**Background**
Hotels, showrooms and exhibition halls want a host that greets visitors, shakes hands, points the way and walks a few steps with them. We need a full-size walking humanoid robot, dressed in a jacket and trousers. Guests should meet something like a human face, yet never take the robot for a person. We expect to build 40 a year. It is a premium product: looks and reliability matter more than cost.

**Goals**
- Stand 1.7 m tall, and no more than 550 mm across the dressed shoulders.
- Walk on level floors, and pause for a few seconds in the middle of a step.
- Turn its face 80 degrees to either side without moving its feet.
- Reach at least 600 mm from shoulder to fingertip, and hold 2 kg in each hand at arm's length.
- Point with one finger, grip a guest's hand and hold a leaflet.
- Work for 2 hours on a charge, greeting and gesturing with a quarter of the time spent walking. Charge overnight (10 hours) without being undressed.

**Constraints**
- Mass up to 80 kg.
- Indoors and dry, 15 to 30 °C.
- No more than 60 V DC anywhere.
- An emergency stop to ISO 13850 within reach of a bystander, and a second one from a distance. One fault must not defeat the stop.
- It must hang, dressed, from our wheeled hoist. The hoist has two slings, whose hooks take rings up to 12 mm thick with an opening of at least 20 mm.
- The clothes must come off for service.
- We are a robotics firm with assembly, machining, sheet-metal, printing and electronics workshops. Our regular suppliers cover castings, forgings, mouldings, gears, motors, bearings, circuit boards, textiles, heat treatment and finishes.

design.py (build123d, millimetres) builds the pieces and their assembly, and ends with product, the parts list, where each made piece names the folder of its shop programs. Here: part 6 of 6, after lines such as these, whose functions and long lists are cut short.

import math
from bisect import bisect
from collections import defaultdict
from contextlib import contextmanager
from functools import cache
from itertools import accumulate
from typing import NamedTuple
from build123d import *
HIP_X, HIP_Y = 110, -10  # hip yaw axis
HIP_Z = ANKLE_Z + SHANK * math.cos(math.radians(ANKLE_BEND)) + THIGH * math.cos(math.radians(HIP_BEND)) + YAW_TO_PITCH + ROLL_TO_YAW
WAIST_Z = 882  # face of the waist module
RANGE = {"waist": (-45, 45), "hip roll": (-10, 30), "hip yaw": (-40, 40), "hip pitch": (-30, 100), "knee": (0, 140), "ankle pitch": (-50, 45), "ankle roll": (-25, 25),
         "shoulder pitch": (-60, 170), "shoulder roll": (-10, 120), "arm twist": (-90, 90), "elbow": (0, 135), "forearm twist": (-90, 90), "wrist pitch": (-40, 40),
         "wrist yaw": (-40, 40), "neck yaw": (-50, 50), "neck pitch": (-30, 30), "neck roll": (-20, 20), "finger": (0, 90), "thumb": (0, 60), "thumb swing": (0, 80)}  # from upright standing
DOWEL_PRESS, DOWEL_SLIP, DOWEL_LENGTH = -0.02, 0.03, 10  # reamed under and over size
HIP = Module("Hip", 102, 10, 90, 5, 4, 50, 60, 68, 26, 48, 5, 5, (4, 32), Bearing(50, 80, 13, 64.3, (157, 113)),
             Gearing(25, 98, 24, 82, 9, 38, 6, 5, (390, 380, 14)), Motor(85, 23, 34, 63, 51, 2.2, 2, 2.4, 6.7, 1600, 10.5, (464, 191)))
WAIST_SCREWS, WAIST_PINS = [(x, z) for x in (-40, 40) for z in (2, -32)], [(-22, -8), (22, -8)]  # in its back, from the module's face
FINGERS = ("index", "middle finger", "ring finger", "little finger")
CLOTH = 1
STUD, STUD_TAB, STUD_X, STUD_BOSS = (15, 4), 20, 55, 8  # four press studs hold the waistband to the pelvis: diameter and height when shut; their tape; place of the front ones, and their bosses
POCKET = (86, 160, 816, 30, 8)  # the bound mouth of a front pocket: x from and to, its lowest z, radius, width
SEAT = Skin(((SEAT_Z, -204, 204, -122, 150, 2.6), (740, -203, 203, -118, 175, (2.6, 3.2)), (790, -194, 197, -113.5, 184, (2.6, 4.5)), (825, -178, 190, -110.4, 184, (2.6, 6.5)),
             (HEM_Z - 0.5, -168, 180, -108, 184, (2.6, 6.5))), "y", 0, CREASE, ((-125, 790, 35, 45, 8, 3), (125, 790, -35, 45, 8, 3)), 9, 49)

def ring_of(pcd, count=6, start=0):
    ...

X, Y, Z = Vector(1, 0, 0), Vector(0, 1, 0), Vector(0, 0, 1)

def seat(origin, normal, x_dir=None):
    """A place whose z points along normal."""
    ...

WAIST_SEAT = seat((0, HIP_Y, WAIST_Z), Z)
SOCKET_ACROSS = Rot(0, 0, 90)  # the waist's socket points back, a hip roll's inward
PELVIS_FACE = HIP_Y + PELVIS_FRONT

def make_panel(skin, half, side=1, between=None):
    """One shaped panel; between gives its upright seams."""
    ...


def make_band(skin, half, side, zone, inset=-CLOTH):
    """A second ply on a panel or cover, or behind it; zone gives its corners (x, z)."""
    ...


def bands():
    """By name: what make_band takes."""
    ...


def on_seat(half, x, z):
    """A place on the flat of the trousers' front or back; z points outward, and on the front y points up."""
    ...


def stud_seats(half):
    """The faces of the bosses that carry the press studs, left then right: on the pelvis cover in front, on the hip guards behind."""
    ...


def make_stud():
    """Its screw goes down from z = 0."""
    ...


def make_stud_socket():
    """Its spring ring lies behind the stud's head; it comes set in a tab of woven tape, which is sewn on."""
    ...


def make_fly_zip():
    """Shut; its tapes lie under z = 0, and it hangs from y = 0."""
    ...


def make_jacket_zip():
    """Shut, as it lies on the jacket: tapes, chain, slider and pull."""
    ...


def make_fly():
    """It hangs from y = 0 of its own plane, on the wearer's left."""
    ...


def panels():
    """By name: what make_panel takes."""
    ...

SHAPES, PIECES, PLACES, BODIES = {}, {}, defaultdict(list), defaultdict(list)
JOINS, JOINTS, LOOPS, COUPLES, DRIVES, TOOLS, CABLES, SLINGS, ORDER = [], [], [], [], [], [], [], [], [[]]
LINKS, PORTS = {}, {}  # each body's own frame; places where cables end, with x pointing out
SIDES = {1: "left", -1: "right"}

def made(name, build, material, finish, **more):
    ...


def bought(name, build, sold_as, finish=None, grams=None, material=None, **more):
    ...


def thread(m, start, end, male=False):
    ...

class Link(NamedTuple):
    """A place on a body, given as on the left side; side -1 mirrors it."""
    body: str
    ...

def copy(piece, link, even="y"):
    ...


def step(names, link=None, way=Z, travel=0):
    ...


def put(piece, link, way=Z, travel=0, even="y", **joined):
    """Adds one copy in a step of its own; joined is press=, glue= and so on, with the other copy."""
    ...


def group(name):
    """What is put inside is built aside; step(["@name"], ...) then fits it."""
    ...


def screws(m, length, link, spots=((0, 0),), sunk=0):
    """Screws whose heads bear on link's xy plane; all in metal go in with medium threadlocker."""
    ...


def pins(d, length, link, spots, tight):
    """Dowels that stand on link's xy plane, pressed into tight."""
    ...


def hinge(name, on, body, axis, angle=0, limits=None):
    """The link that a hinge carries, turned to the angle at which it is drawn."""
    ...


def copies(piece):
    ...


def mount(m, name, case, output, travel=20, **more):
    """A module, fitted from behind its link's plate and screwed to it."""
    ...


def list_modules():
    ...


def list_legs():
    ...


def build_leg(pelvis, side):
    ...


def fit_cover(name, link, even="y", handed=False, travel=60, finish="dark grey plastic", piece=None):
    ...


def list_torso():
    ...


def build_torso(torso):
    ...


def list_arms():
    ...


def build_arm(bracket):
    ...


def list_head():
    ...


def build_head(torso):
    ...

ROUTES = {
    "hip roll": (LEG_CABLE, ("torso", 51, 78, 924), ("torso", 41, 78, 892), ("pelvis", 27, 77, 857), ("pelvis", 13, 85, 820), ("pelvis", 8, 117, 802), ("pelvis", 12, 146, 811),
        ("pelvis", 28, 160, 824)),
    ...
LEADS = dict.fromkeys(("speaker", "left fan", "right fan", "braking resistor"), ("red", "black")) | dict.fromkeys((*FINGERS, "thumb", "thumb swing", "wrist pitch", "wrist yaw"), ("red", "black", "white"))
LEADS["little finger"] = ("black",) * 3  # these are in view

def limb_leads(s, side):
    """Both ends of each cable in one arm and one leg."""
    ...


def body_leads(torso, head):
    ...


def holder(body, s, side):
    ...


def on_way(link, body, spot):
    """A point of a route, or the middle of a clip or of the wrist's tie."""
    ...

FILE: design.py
def lay(name, start, end, s="", side=1):
    d, *way = ROUTES.get(s + name, ROUTES[name])
    links = [*start, *(on_way(holder(body, s, side), body, spot) for body, *spot in way), *end[::-1]]
    points = [Vector(link.point()) for link in links]
    free = points[len(start) - 1:len(start) + len(way) + 1]
    ways = [link.way(X) for link in start]
    for stop, link, a, b, c in zip(way, links[len(start):], free, free[1:], free[2:]):
        along = ((b - a).normalized() + (c - b).normalized()).normalized()
        ways.append([round(v, 3) for v in along] if len(stop) == 4 else link.way(Y * math.copysign(1, along.dot(Vector(link.way(Y))))))
    ways += [link.way(-X) for link in end]
    colours = LEADS.get(name, ("black",))
    aside = min((X, Y, Z, (X + Y + Z).normalized()), key=lambda v: max(abs(v.dot(Vector(along))) for along in ways))  # the most nearly square to the whole way
    frames = [Plane(point, aside.cross(Vector(along)), along) for point, along in zip(points, ways)]
    for colour, spot in zip(colours, ring_of(d / math.sin(math.pi / len(colours)) if name in LEADS else 0, len(colours))):
        through = [[link.body, [round(c, 4) for c in frame.from_local_coords(spot)], along] for link, frame, along in zip(links, frames, ways)]
        CABLES.append({"d": d, "finish": colour + " rubber", "through": through})


def wire(pelvis, torso, head):
    LINKS.update({link.body: link for link in (pelvis, torso, head)})
    for s, side, ends in (("", 1, body_leads(torso, head)), *((s + " ", side, limb_leads(s + " ", side)) for side, s in SIDES.items())):
        for name, (start, end) in ends.items():
            lay(name, start, end, s, side)


# ================================================================ clothes
def sew_panel(piece, link, toward, finish, *onto):
    """A panel on link, sewn onto others; it folds between link and toward."""
    skin, half, side, between = panels()[piece]
    made(piece, lambda: make_panel(skin, half, side, between), "fabric", finish)
    name = put(piece, Link(link.body, Pos()), half * (X * side if skin.pull == "x" else Y), 200 if skin.pull == "y" or half > 0 else 40)
    JOINS.extend([name, other, "sew"] for other in onto)
    SLINGS.append([name, link.body, toward.body])
    return name


def sew_on(name, halves, link, toward, finish, onto=()):
    """Two panels, sewn to each other and onto the two before."""
    first = sew_panel(name.format(halves[0]).capitalize(), link, toward, finish, *onto[:1])
    return first, sew_panel(name.format(halves[1]).capitalize(), link, toward, finish, first, *onto[1:])


def bind(piece, link, finish, *onto, sold_as=None):
    """A band, sewn onto others."""
    given = bands()[piece]
    if sold_as:
        bought(piece, lambda: make_band(*given), sold_as, finish, material="fabric")
    else:
        made(piece, lambda: make_band(*given), "fabric", finish)
    name = put(piece, Link(link.body, Pos()), Y * given[1], 200)
    JOINS.extend([name, other, "sew"] for other in onto)
    return name


def fit_trousers(pelvis, legs):
    denim, sockets, seat_panels = "#0b0d1a cloth", {-1: [], 1: []}, ()
    sold_as = f"press stud {STUD[0]} mm, with an M3 screw stud, and its socket on {STUD_TAB} mm sew-on snap tape"
    bought("Waist stud", make_stud, sold_as, "nickel", 1.2, "brass", threads=[thread(3, (0, 0, 0), (0, 0, -4), True)])
    bought("Waist stud socket", make_stud_socket, sold_as, "nickel", 1.3, "fabric")
    bought("Fly zip", make_fly_zip, "closed-end coil zip no. 5, 90 long, with a locking slider", denim, 4, "fabric")
    made("Fly", make_fly, "fabric", denim)
    for half, found in sockets.items():
        for place in stud_seats(half):
            stud = [copy(piece, pelvis * place) for piece in ("Waist stud", "Waist stud socket")]
            step(stud, pelvis * place, Z, 6)
            found.append(stud[1])
    rear, fly = bind("Rear waistband", pelvis, denim, *sockets[1]), pelvis * on_seat(-1, 0, SEAT.rows[-1][0])
    fronts = [bind(f"{s.capitalize()} front waistband", pelvis, denim, socket, rear) for s, socket in zip(SIDES.values(), sockets[-1])]
    zipper = put("Fly zip", fly * Pos(0, 0, -CLOTH), Z, 30)
    for (side, (thigh, shank, _)), front in zip(legs.items(), fronts):
        seat_panels = sew_on(SIDES[side] + " {} seat panel", ("front", "rear"), pelvis, thigh, denim, seat_panels)  # the front seam ends under the zip
        JOINS.extend([[seat_panels[0], zipper, "sew"], [seat_panels[0], front, "sew"], [seat_panels[1], rear, "sew"]])
        bind(f"{SIDES[side].capitalize()} pocket binding", pelvis, denim, seat_panels[0], sold_as=f"cotton bias binding {POCKET[4]} wide, by the metre")
        if side > 0:
            put("Fly", fly, Z, 30, sew=seat_panels[0])
        upper = sew_on(SIDES[side] + " {} thigh panel", ("inner", "outer"), thigh, shank, denim, seat_panels)
        sew_on(SIDES[side] + " {} calf panel", ("inner", "outer"), shank, thigh, denim, upper)


def fit_jacket(pelvis, torso, arms):
    """It goes on from the front, arms first; its back's halves are laid over the stands and ducts, and zipped."""
    navy, halves = "#101b30 cloth", ("front", "rear")
    jacket = sew_on("{} jacket panel", halves, torso, pelvis, navy)
    hem = sew_on("{} hem panel", halves, pelvis, torso, navy, jacket)
    right = sew_panel("Right rear jacket panel", torso, pelvis, navy, jacket[0])
    right_hem = sew_panel("Right rear hem panel", pelvis, torso, navy, hem[0], right)
    for piece, onto in (("Front hem band", hem[0]), ("Rear hem band", hem[1]), ("Right rear hem band", right_hem)):
        bind(piece, pelvis, navy, onto)
    bought("Jacket zip", make_jacket_zip, "open-end coil zip no. 5, 620 long, with a locking slider", navy, 22, "fabric")
    zipper = put("Jacket zip", torso, Y, 200)
    JOINS.extend([zipper, other, "sew"] for other in (jacket[1], right, hem[1], right_hem))
    SLINGS.append([zipper, torso.body, pelvis.body])
    for side, (upper, fore, _) in arms.items():
        sleeve = sew_on(SIDES[side] + " {} sleeve panel", halves, upper, torso, navy, jacket if side > 0 else (jacket[0], right))
        for half, onto in zip(halves, sew_on(SIDES[side] + " {} cuff panel", halves, fore, upper, navy, sleeve)):
            bind(f"{SIDES[side].capitalize()} {half} cuff band", fore, navy, onto)


def pose(seconds, **values):
    named = {name.replace("_", " "): value for name, value in values.items()}
    return {"move": {drive["joint"]: named.get(drive["joint"], 0) for drive in DRIVES}, "seconds": seconds}


def fingers(side, bend):
    return {f"{side} {name}": bend for name in FINGERS} | {f"{side} thumb": bend / 2 - 25}


def stride(side):
    return {f"{side}_{name}": value for name, value in (("hip_pitch", 26), ("knee", 44), ("ankle_pitch", -10), ("hip_roll", 7), ("hip_yaw", 4), ("ankle_roll", 6))}


def greeting(side):
    return {f"{side}_{name}": value for name, value in (("shoulder_pitch", 32), ("shoulder_roll", 6), ("arm_twist", 14), ("elbow", 80), ("forearm_twist", 60), ("wrist_pitch", -22), ("wrist_yaw", 14), ("thumb_swing", -16), ("thumb", -30))}


def show():
    return [pose(1.3, waist=12, neck_yaw=-30, neck_roll=4, **greeting("right")), pose(0.9, waist=12, neck_yaw=-10, neck_pitch=6, **greeting("right"), **fingers("right", 55)),
            pose(1.3, waist=-12, neck_yaw=30, neck_roll=-4, **greeting("left"), **fingers("left", 20), right_thumb_swing=-16),
            pose(0.9, **stride("left"), right_shoulder_pitch=22, right_elbow=30, left_shoulder_pitch=-12), pose(0.9, **stride("right"), left_shoulder_pitch=22, left_elbow=30, right_shoulder_pitch=-12), pose(0.7)]


def build_robot():
    for listing in (list_modules, list_legs, list_torso, list_arms, list_head):
        listing()
    pelvis = Link("pelvis", Pos())
    waist, behind = pelvis * WAIST_SEAT, pelvis * seat((0, PELVIS_FACE, WAIST_Z), Y, -X)
    torso = Link(hinge("waist", waist, "torso", Z, 0, RANGE["waist"]).body, Pos())
    put("Pelvis plate", pelvis * Pos(0, HIP_Y, HIP_Z))
    with group("waist") as built:
        bracket = put("Waist bracket", waist)
        pins(HIP.dowel, DOWEL_LENGTH, behind * Pos(0, 0, -DOWEL_LENGTH / 2 - 1), WAIST_PINS, bracket)
        mount(HIP, "waist", waist * SOCKET_ACROSS, torso * WAIST_SEAT, 60, last=True)
    step([built], waist, -Y, 10)
    screws(6, 20, behind * Pos(0, 0, HIP.plate), WAIST_SCREWS)
    legs = {side: build_leg(pelvis, side) for side in SIDES}
    arms = {side: build_arm(bracket) for side, bracket in build_torso(torso).items()}
    head = build_head(torso)
    cover = fit_cover("Pelvis cover", pelvis)
    for place in stud_seats(-1):
        put("Insert", pelvis * place, Z, 6, press=cover)
    for name in ("Belly cover", "Chest cover", "Lower back cover", "Upper back cover"):
        fit_cover(name, torso)
    fit_trousers(pelvis, legs)
    fit_jacket(pelvis, torso, arms)
    wire(pelvis, torso, head[2])


if __name__ == "__main__":
    build_robot()
    assembly = Compound(children=[
        *copies("Pelvis plate"),  # Pelvis plate
        *copies("Ankle cuff"),  # Ankle cuff
        *copies("Neck gaiter"),  # Neck gaiter
        *copies("Left front seat panel"),  # Left front seat panel
        *copies("Left rear seat panel"),  # Left rear seat panel
        *copies("Left pocket binding"),  # Left pocket binding
        *copies("Fly"),  # Fly
        *copies("Rear waistband"),  # Rear waistband
        *copies("Left front waistband"),  # Left front waistband
        *copies("Right front waistband"),  # Right front waistband
        *copies("Left inner thigh panel"),  # Left inner thigh panel
        *copies("Left outer thigh panel"),  # Left outer thigh panel
        *copies("Left inner calf panel"),  # Left inner calf panel
        *copies("Left outer calf panel"),  # Left outer calf panel
        *copies("Right front seat panel"),  # Right front seat panel
        *copies("Right rear seat panel"),  # Right rear seat panel
        *copies("Right pocket binding"),  # Right pocket binding
        *copies("Right inner thigh panel"),  # Right inner thigh panel
        *copies("Right outer thigh panel"),  # Right outer thigh panel
        *copies("Right inner calf panel"),  # Right inner calf panel
        *copies("Right outer calf panel"),  # Right outer calf panel
        *copies("Front jacket panel"),  # Front jacket panel
        *copies("Rear jacket panel"),  # Rear jacket panel
        *copies("Front hem panel"),  # Front hem panel
        *copies("Rear hem panel"),  # Rear hem panel
        *copies("Right rear jacket panel"),  # Right rear jacket panel
        *copies("Right rear hem panel"),  # Right rear hem panel
        *copies("Front hem band"),  # Front hem band
        *copies("Rear hem band"),  # Rear hem band
        *copies("Right rear hem band"),  # Right rear hem band
        *copies("Jacket zip"),  # Jacket zip
        *copies("Left front sleeve panel"),  # Left front sleeve panel
        *copies("Left rear sleeve panel"),  # Left rear sleeve panel
        *copies("Left front cuff panel"),  # Left front cuff panel
        *copies("Left rear cuff panel"),  # Left rear cuff panel
        *copies("Left front cuff band"),  # Left front cuff band
        *copies("Left rear cuff band"),  # Left rear cuff band
        *copies("Right front sleeve panel"),  # Right front sleeve panel
        *copies("Right rear sleeve panel"),  # Right rear sleeve panel
        *copies("Right front cuff panel"),  # Right front cuff panel
        *copies("Right rear cuff panel"),  # Right rear cuff panel
        *copies("Right front cuff band"),  # Right front cuff band
        *copies("Right rear cuff band"),  # Right rear cuff band
        *copies("Hip retainer"),  # Hip retainer
        *copies("Hip gear housing"),  # Hip gear housing
        *copies("Hip motor housing"),  # Hip motor housing
        *copies("Hip end shield"),  # Hip end shield
        *copies("Hip cap"),  # Hip cap
        *copies("Hip hub"),  # Hip hub
        *copies("Hip rotor shaft"),  # Hip rotor shaft
        *copies("Hip encoder rod"),  # Hip encoder rod
        *copies("Hip driver board"),  # Hip driver board
        *copies("Hip bearing outer ring"),  # Hip bearing outer ring
        *copies("Hip bearing inner ring"),  # Hip bearing inner ring
        *copies("Hip stator"),  # Hip stator
        *copies("Hip rotor"),  # Hip rotor
        *copies("Hip phase socket"),  # Hip phase socket

        *copies("Hip shim"),  # Hip shim
        *copies("Hip seal"),  # Hip seal
        *copies("Hip ring gear"),  # Hip ring gear
        *copies("Hip planet carrier"),  # Hip planet carrier
        *copies("Hip sun gear"),  # Hip sun gear
        *copies("Ankle retainer"),  # Ankle retainer
        *copies("Ankle gear housing"),  # Ankle gear housing
        *copies("Ankle motor housing"),  # Ankle motor housing
        *copies("Ankle end shield"),  # Ankle end shield
        *copies("Ankle cap"),  # Ankle cap
        *copies("Ankle hub"),  # Ankle hub
        *copies("Ankle rotor shaft"),  # Ankle rotor shaft
        *copies("Ankle encoder rod"),  # Ankle encoder rod
        *copies("Ankle driver board"),  # Ankle driver board
        *copies("Ankle bearing outer ring"),  # Ankle bearing outer ring
        *copies("Ankle bearing inner ring"),  # Ankle bearing inner ring
        *copies("Ankle stator"),  # Ankle stator
        *copies("Ankle rotor"),  # Ankle rotor
        *copies("Ankle phase socket"),  # Ankle phase socket
        *copies("Ankle shim"),  # Ankle shim
        *copies("Ankle seal"),  # Ankle seal
        *copies("Ankle ring gear"),  # Ankle ring gear
        *copies("Ankle planet carrier"),  # Ankle planet carrier
        *copies("Ankle sun gear"),  # Ankle sun gear
        *copies("Shoulder retainer"),  # Shoulder retainer
        *copies("Shoulder gear housing"),  # Shoulder gear housing
        *copies("Shoulder motor housing"),  # Shoulder motor housing
        *copies("Shoulder end shield"),  # Shoulder end shield
        *copies("Shoulder cap"),  # Shoulder cap
        *copies("Shoulder hub"),  # Shoulder hub
        *copies("Shoulder rotor shaft"),  # Shoulder rotor shaft
        *copies("Shoulder encoder rod"),  # Shoulder encoder rod
        *copies("Shoulder driver board"),  # Shoulder driver board
        *copies("Shoulder spacer"),  # Shoulder spacer
        *copies("Shoulder bearing outer ring"),  # Shoulder bearing outer ring
        *copies("Shoulder bearing inner ring"),  # Shoulder bearing inner ring
        *copies("Shoulder stator"),  # Shoulder stator
        *copies("Shoulder rotor"),  # Shoulder rotor
        *copies("Shoulder phase socket"),  # Shoulder phase socket
        *copies("Shoulder shim"),  # Shoulder shim
        *copies("Shoulder seal"),  # Shoulder seal
        *copies("Shoulder circular spline"),  # Shoulder circular spline
        *copies("Shoulder flexspline"),  # Shoulder flexspline
        *copies("Shoulder wave generator"),  # Shoulder wave generator
        *copies("Elbow retainer"),  # Elbow retainer
        *copies("Elbow gear housing"),  # Elbow gear housing
        *copies("Elbow motor housing"),  # Elbow motor housing
        *copies("Elbow end shield"),  # Elbow end shield
        *copies("Elbow cap"),  # Elbow cap
        *copies("Elbow hub"),  # Elbow hub
        *copies("Elbow rotor shaft"),  # Elbow rotor shaft
        *copies("Elbow encoder rod"),  # Elbow encoder rod
        *copies("Elbow driver board"),  # Elbow driver board
        *copies("Elbow spacer"),  # Elbow spacer
        *copies("Elbow bearing outer ring"),  # Elbow bearing outer ring
        *copies("Elbow bearing inner ring"),  # Elbow bearing inner ring
        *copies("Elbow stator"),  # Elbow stator
        *copies("Elbow rotor"),  # Elbow rotor
        *copies("Elbow phase socket"),  # Elbow phase socket
        *copies("Elbow shim"),  # Elbow shim
        *copies("Elbow seal"),  # Elbow seal
        *copies("Elbow circular spline"),  # Elbow circular spline
        *copies("Elbow flexspline"),  # Elbow flexspline
        *copies("Elbow wave generator"),  # Elbow wave generator
        *copies("Hip roll ring gear"),  # Hip roll ring gear
        *copies("Hip roll planet carrier"),  # Hip roll planet carrier
        *copies("Hip roll sun gear"),  # Hip roll sun gear
        *copies("Arm twist circular spline"),  # Arm twist circular spline
        *copies("Arm twist flexspline"),  # Arm twist flexspline
        *copies("Arm twist wave generator"),  # Arm twist wave generator
        *copies("Rotor bearing outer ring"),  # Rotor bearing outer ring
        *copies("Rotor bearing inner ring"),  # Rotor bearing inner ring
        *copies("Code wheel"),  # Code wheel
        *copies("Output magnet"),  # Output magnet
        *copies("Sensor socket"),  # Sensor socket
        *copies("Cable tie"),  # Cable tie
        *copies("Encoder rod bush"),  # Encoder rod bush
        *copies("Bus socket"),  # Bus socket
        *copies("Bus plug"),  # Bus plug
        *copies("Angled bus plug"),  # Angled bus plug
        *copies("Bus terminator"),  # Bus terminator
        *copies("Waist bracket"),  # Waist bracket
        *copies("Hip yoke"),  # Hip yoke
        *copies("Hip bracket"),  # Hip bracket
        *copies("Left thigh"),  # Left thigh
        *copies("Right thigh"),  # Right thigh
        *copies("Left shank"),  # Left shank
        *copies("Right shank"),  # Right shank
        *copies("Ankle crank"),  # Ankle crank
        *copies("Toe lug"),  # Toe lug
        *copies("Heel lug"),  # Heel lug
        *copies("Foot plate"),  # Foot plate
        *copies("Long ankle rod"),  # Long ankle rod
        *copies("Short ankle rod"),  # Short ankle rod
        *copies("Hip guard"),  # Hip guard
        *copies("Left calf guard"),  # Left calf guard
        *copies("Right calf guard"),  # Right calf guard
        *copies("Shin cover"),  # Shin cover
        *copies("Ankle cross"),  # Ankle cross
        *copies("Ankle pin"),  # Ankle pin
        *copies("Circlip"),  # Circlip
        *copies("Shoe cover"),  # Shoe cover
        *copies("Sole"),  # Sole
        *copies("Ankle bush"),  # Ankle bush
        *copies("Rod end body"),  # Rod end body
        *copies("Rod end ball"),  # Rod end ball
        *copies("Jam nut"),  # Jam nut
        *copies("Cable clip 5"),  # Cable clip 5
        *copies("Cable clip 7"),  # Cable clip 7
        *copies("Base plate"),  # Base plate
        *copies("Side plate"),  # Side plate
        *copies("Top plate"),  # Top plate
        *copies("Back plate"),  # Back plate
        *copies("Battery bar"),  # Battery bar
        *copies("Eye post"),  # Eye post
        *copies("Battery strap"),  # Battery strap
        *copies("Battery mat"),  # Battery mat
        *copies("Power board"),  # Power board
        *copies("Upper back cover"),  # Upper back cover
        *copies("Panel stand"),  # Panel stand
        *copies("Stop stand"),  # Stop stand
        *copies("Battery"),  # Battery
        *copies("Pack panel"),  # Pack panel
        *copies("Buffer"),  # Buffer
        *copies("Battery socket"),  # Battery socket
        *copies("Battery plug"),  # Battery plug
        *copies("Contactor"),  # Contactor
        *copies("Stop receiver"),  # Stop receiver
        *copies("Battery pad"),  # Battery pad
        *copies("AI computer"),  # AI computer
        *copies("Motion computer"),  # Motion computer
        *copies("Converter"),  # Converter
        *copies("Braking resistor"),  # Braking resistor
        *copies("Inertial unit"),  # Inertial unit
        *copies("Fan"),  # Fan
        *copies("Stop button body"),  # Stop button body
        *copies("Stop button head"),  # Stop button head
        *copies("Stop button nut"),  # Stop button nut
        *copies("Stop button contacts"),  # Stop button contacts
        *copies("Board spacer"),  # Board spacer
        *copies("Eye bolt"),  # Eye bolt
        *copies("Shoulder bracket"),  # Shoulder bracket
        *copies("Arm yoke"),  # Arm yoke
        *copies("Upper arm"),  # Upper arm
        *copies("Forearm"),  # Forearm
        *copies("Wrist fork"),  # Wrist fork
        *copies("Hand base"),  # Hand base
        *copies("Thumb hub"),  # Thumb hub
        *copies("Wrist cross"),  # Wrist cross
        *copies("Forearm cover"),  # Forearm cover
        *copies("Left palm"),  # Left palm
        *copies("Right palm"),  # Right palm
        *copies("Left hand back"),  # Left hand back
        *copies("Right hand back"),  # Right hand back
        *copies("Thumb base"),  # Thumb base
        *copies("Finger base"),  # Finger base
        *copies("Finger pad"),  # Finger pad
        *copies("Wrist board"),  # Wrist board
        *copies("Finger phalanx"),  # Finger phalanx
        *copies("Finger link"),  # Finger link
        *copies("Thumb phalanx"),  # Thumb phalanx
        *copies("Thumb link"),  # Thumb link
        *copies("Fingertip 30"),  # Fingertip 30
        *copies("Fingertip 37"),  # Fingertip 37
        *copies("Fingertip 40"),  # Fingertip 40
        *copies("Wrist actuator case"),  # Wrist actuator case
        *copies("Wrist actuator rod"),  # Wrist actuator rod
        *copies("Wrist actuator ball"),  # Wrist actuator ball
        *copies("Finger actuator case"),  # Finger actuator case
        *copies("Finger actuator rod"),  # Finger actuator rod
        *copies("Thumb servo case"),  # Thumb servo case
        *copies("Thumb servo shaft"),  # Thumb servo shaft
        *copies("Pull pin"),  # Pull pin
        *copies("Yaw pin"),  # Yaw pin
        *copies("Wrist tie"),  # Wrist tie
        *copies("Cable bush"),  # Cable bush
        *copies("Insert"),  # Insert
        *copies("Neck column"),  # Neck column
        *copies("Neck yoke"),  # Neck yoke
        *copies("Head yoke"),  # Head yoke
        *copies("Skull"),  # Skull
        *copies("Front helmet shell"),  # Front helmet shell
        *copies("Rear helmet shell"),  # Rear helmet shell
        *copies("Visor"),  # Visor
        *copies("Face skin"),  # Face skin
        *copies("Neck actuator case"),  # Neck actuator case
        *copies("Neck actuator output"),  # Neck actuator output
        *copies("Depth camera"),  # Depth camera
        *copies("Speaker"),  # Speaker
        *copies("Microphone array"),  # Microphone array
        *copies("Left thigh cover"),  # Left thigh cover
        *copies("Right thigh cover"),  # Right thigh cover
        *copies("Left upper arm cover"),  # Left upper arm cover
        *copies("Right upper arm cover"),  # Right upper arm cover
        *copies("Neck shell"),  # Neck shell
        *copies("Pelvis cover"),  # Pelvis cover
        *copies("Belly cover"),  # Belly cover
        *copies("Chest cover"),  # Chest cover
        *copies("Lower back cover"),  # Lower back cover
        *copies("Waist stud"),  # Waist stud
        *copies("Waist stud socket"),  # Waist stud socket
        *copies("Fly zip"),  # Fly zip
        *copies("Pin 5x10"),  # Pin 5x10
        *copies("Pin 4x32"),  # Pin 4x32
        *copies("Screw M6x20"),  # Screw M6x20
        *copies("Pin 3x8"),  # Pin 3x8
        *copies("Screw M2.5x8"),  # Screw M2.5x8
        *copies("Screw M4x50"),  # Screw M4x50
        *copies("Screw M2.5x6"),  # Screw M2.5x6
        *copies("Screw M2.5x20"),  # Screw M2.5x20
        *copies("Screw M5x20"),  # Screw M5x20
        *copies("Screw M4x12"),  # Screw M4x12
        *copies("Pin 3x28"),  # Pin 3x28
        *copies("Screw M5x16"),  # Screw M5x16
        *copies("Screw M3x40"),  # Screw M3x40
        *copies("Screw M4x20"),  # Screw M4x20
        *copies("Screw M4x8"),  # Screw M4x8
        *copies("Pin 4x16"),  # Pin 4x16
        *copies("Screw M5x14"),  # Screw M5x14
        *copies("Screw M3x10"),  # Screw M3x10
        *copies("Screw M8x35"),  # Screw M8x35
        *copies("Screw M3x8"),  # Screw M3x8
        *copies("Screw M4x10"),  # Screw M4x10
        *copies("Pin 3x12"),  # Pin 3x12
        *copies("Pin 3x16"),  # Pin 3x16
        *copies("Pin 3x10"),  # Pin 3x10
        *copies("Screw M4x16"),  # Screw M4x16
        *copies("Screw M3x50"),  # Screw M3x50
        *copies("Screw M3x12"),  # Screw M3x12
        *copies("Screw M6x16"),  # Screw M6x16
        *copies("Screw M3x45"),  # Screw M3x45
        *copies("Screw M3x16"),  # Screw M3x16
        *copies("Screw M3x14"),  # Screw M3x14
        *copies("Screw M3x6"),  # Screw M3x6
        *copies("Screw M3x20"),  # Screw M3x20
        *copies("Finger pin 2.5x10"),  # Finger pin 2.5x10
        *copies("Finger pin 2.5x16"),  # Finger pin 2.5x16
        *copies("Finger pin 2.5x12"),  # Finger pin 2.5x12
        *copies("Screw M3x25"),  # Screw M3x25
    ])
    product = {
        "name": "Clothed humanoid robot", "yearly": 40, "balances": True,
        "pieces": {n: p for n, p in PIECES.items() if PLACES[n]}, "bodies": BODIES, "joins": JOINS, "joints": JOINTS, "loops": LOOPS, "couples": COUPLES, "drives": DRIVES, "tools": TOOLS,
        "slings": SLINGS, "order": ORDER[0], "show": show(),
        # 48 V drive rail, 60 A peak: battery (its own button and protection, 60 A fuse, two cores of 10 mm2) -> XT90 -> contactor -> soft-start MOSFET switch -> six fused outlets, all switched.
        # The stop has two channels, each through one contact of the button and one of the radio receiver: one drops the contactor, the other opens the switch. The contactor holds itself in, so
        #   that only the sender's reset brings the drives back; the motion computer reads the voltage behind each channel and finds one that has failed shut. The computers stay on.
        #   A chopper on the drives' side of the contactor puts a resistor of 2 ohms (1.6 kW) across the rail at 56.5 V and takes it off at 55.3 V, so that what the joints
        #   give back on a stop, or into a full pack, keeps the rail under the drivers' 60 V. When the rail falls, each driver shorts its windings, which damps its joint.
        #   No joint has a brake: without power the robot sinks, and a sling on the lifting eyes catches it. On a slope it stands by its ankle and hip drives.
        # One chain of 48 V leaves each outlet with a CAN bus of its own (1 Mbit/s, 500 updates a second for six drivers), and runs from twin socket to twin socket; a terminator closes each end.
        #   Each plug is tied down by its waist, so that a pull on its cable ends in the tie.
        #   A chain keeps its section to its end: each leg 2.5 mm2 on 25 A, each arm and the waist 1 mm2 on 10 A, the neck 0.5 mm2 on 5 A. The controller keeps a chain's supply current
        #   under its fuse; the motors' peak phase currents flow only between driver and stator.
        # Each joint module: a three-phase driver on its own board (hip, knee and waist 30 A, ankle and hip yaw 20 A, shoulder and arm twist 16 A, elbow and wrist twist 10 A peak);
        #   the stator's pins plug into it, and both encoders are chips on it: an absolute one faces the output's magnet, an optical one the rotor's code wheel. At power-on
        #   the driver finds the rotor's poles by current pulses, and the wheel's index then fixes them. One thermistor is in the winding and one beside the bridge: from 85 deg C
        #   the driver lowers its current limit and the robot changes its stance; at 110 deg C it kneels and the joint is switched off. The neck actuators have their drivers inside.
        # Two 12 V rails of 5 A on each wrist board, the last on its arm's chain, behind a 4 A fuse: one feeds both wrist actuators (2.5 A peak each), the other the six of the hand (0.8 A peak each).
        #   Each has its driver inside; the board links their one-wire serial buses to CAN. Their Micro-Fit plugs fit no 48 V socket.
        # 12 V computer rail, 20 A: the pack's second lead (7.5 A fuse) -> converter -> AI computer (5 A), motion computer (2 A), two fans (0.2 A each).
        # 5 V over USB, 0.9 A each: AI computer -> camera, microphones -> speaker; motion computer -> inertial unit. The bus link takes the six CAN buses from the motion computer to the power board.
        # Mean draw, standing and gesturing with a quarter of the time spent walking: drives 5 A, computers 2 A; 80 % of 19 Ah last 2.2 hours. It charges through the panel in its back.
        "cables": CABLES,
        "spec": {"grams": 69000, "size": [None, None, 1700], "volts": 48, "run_hours": 2},
    }
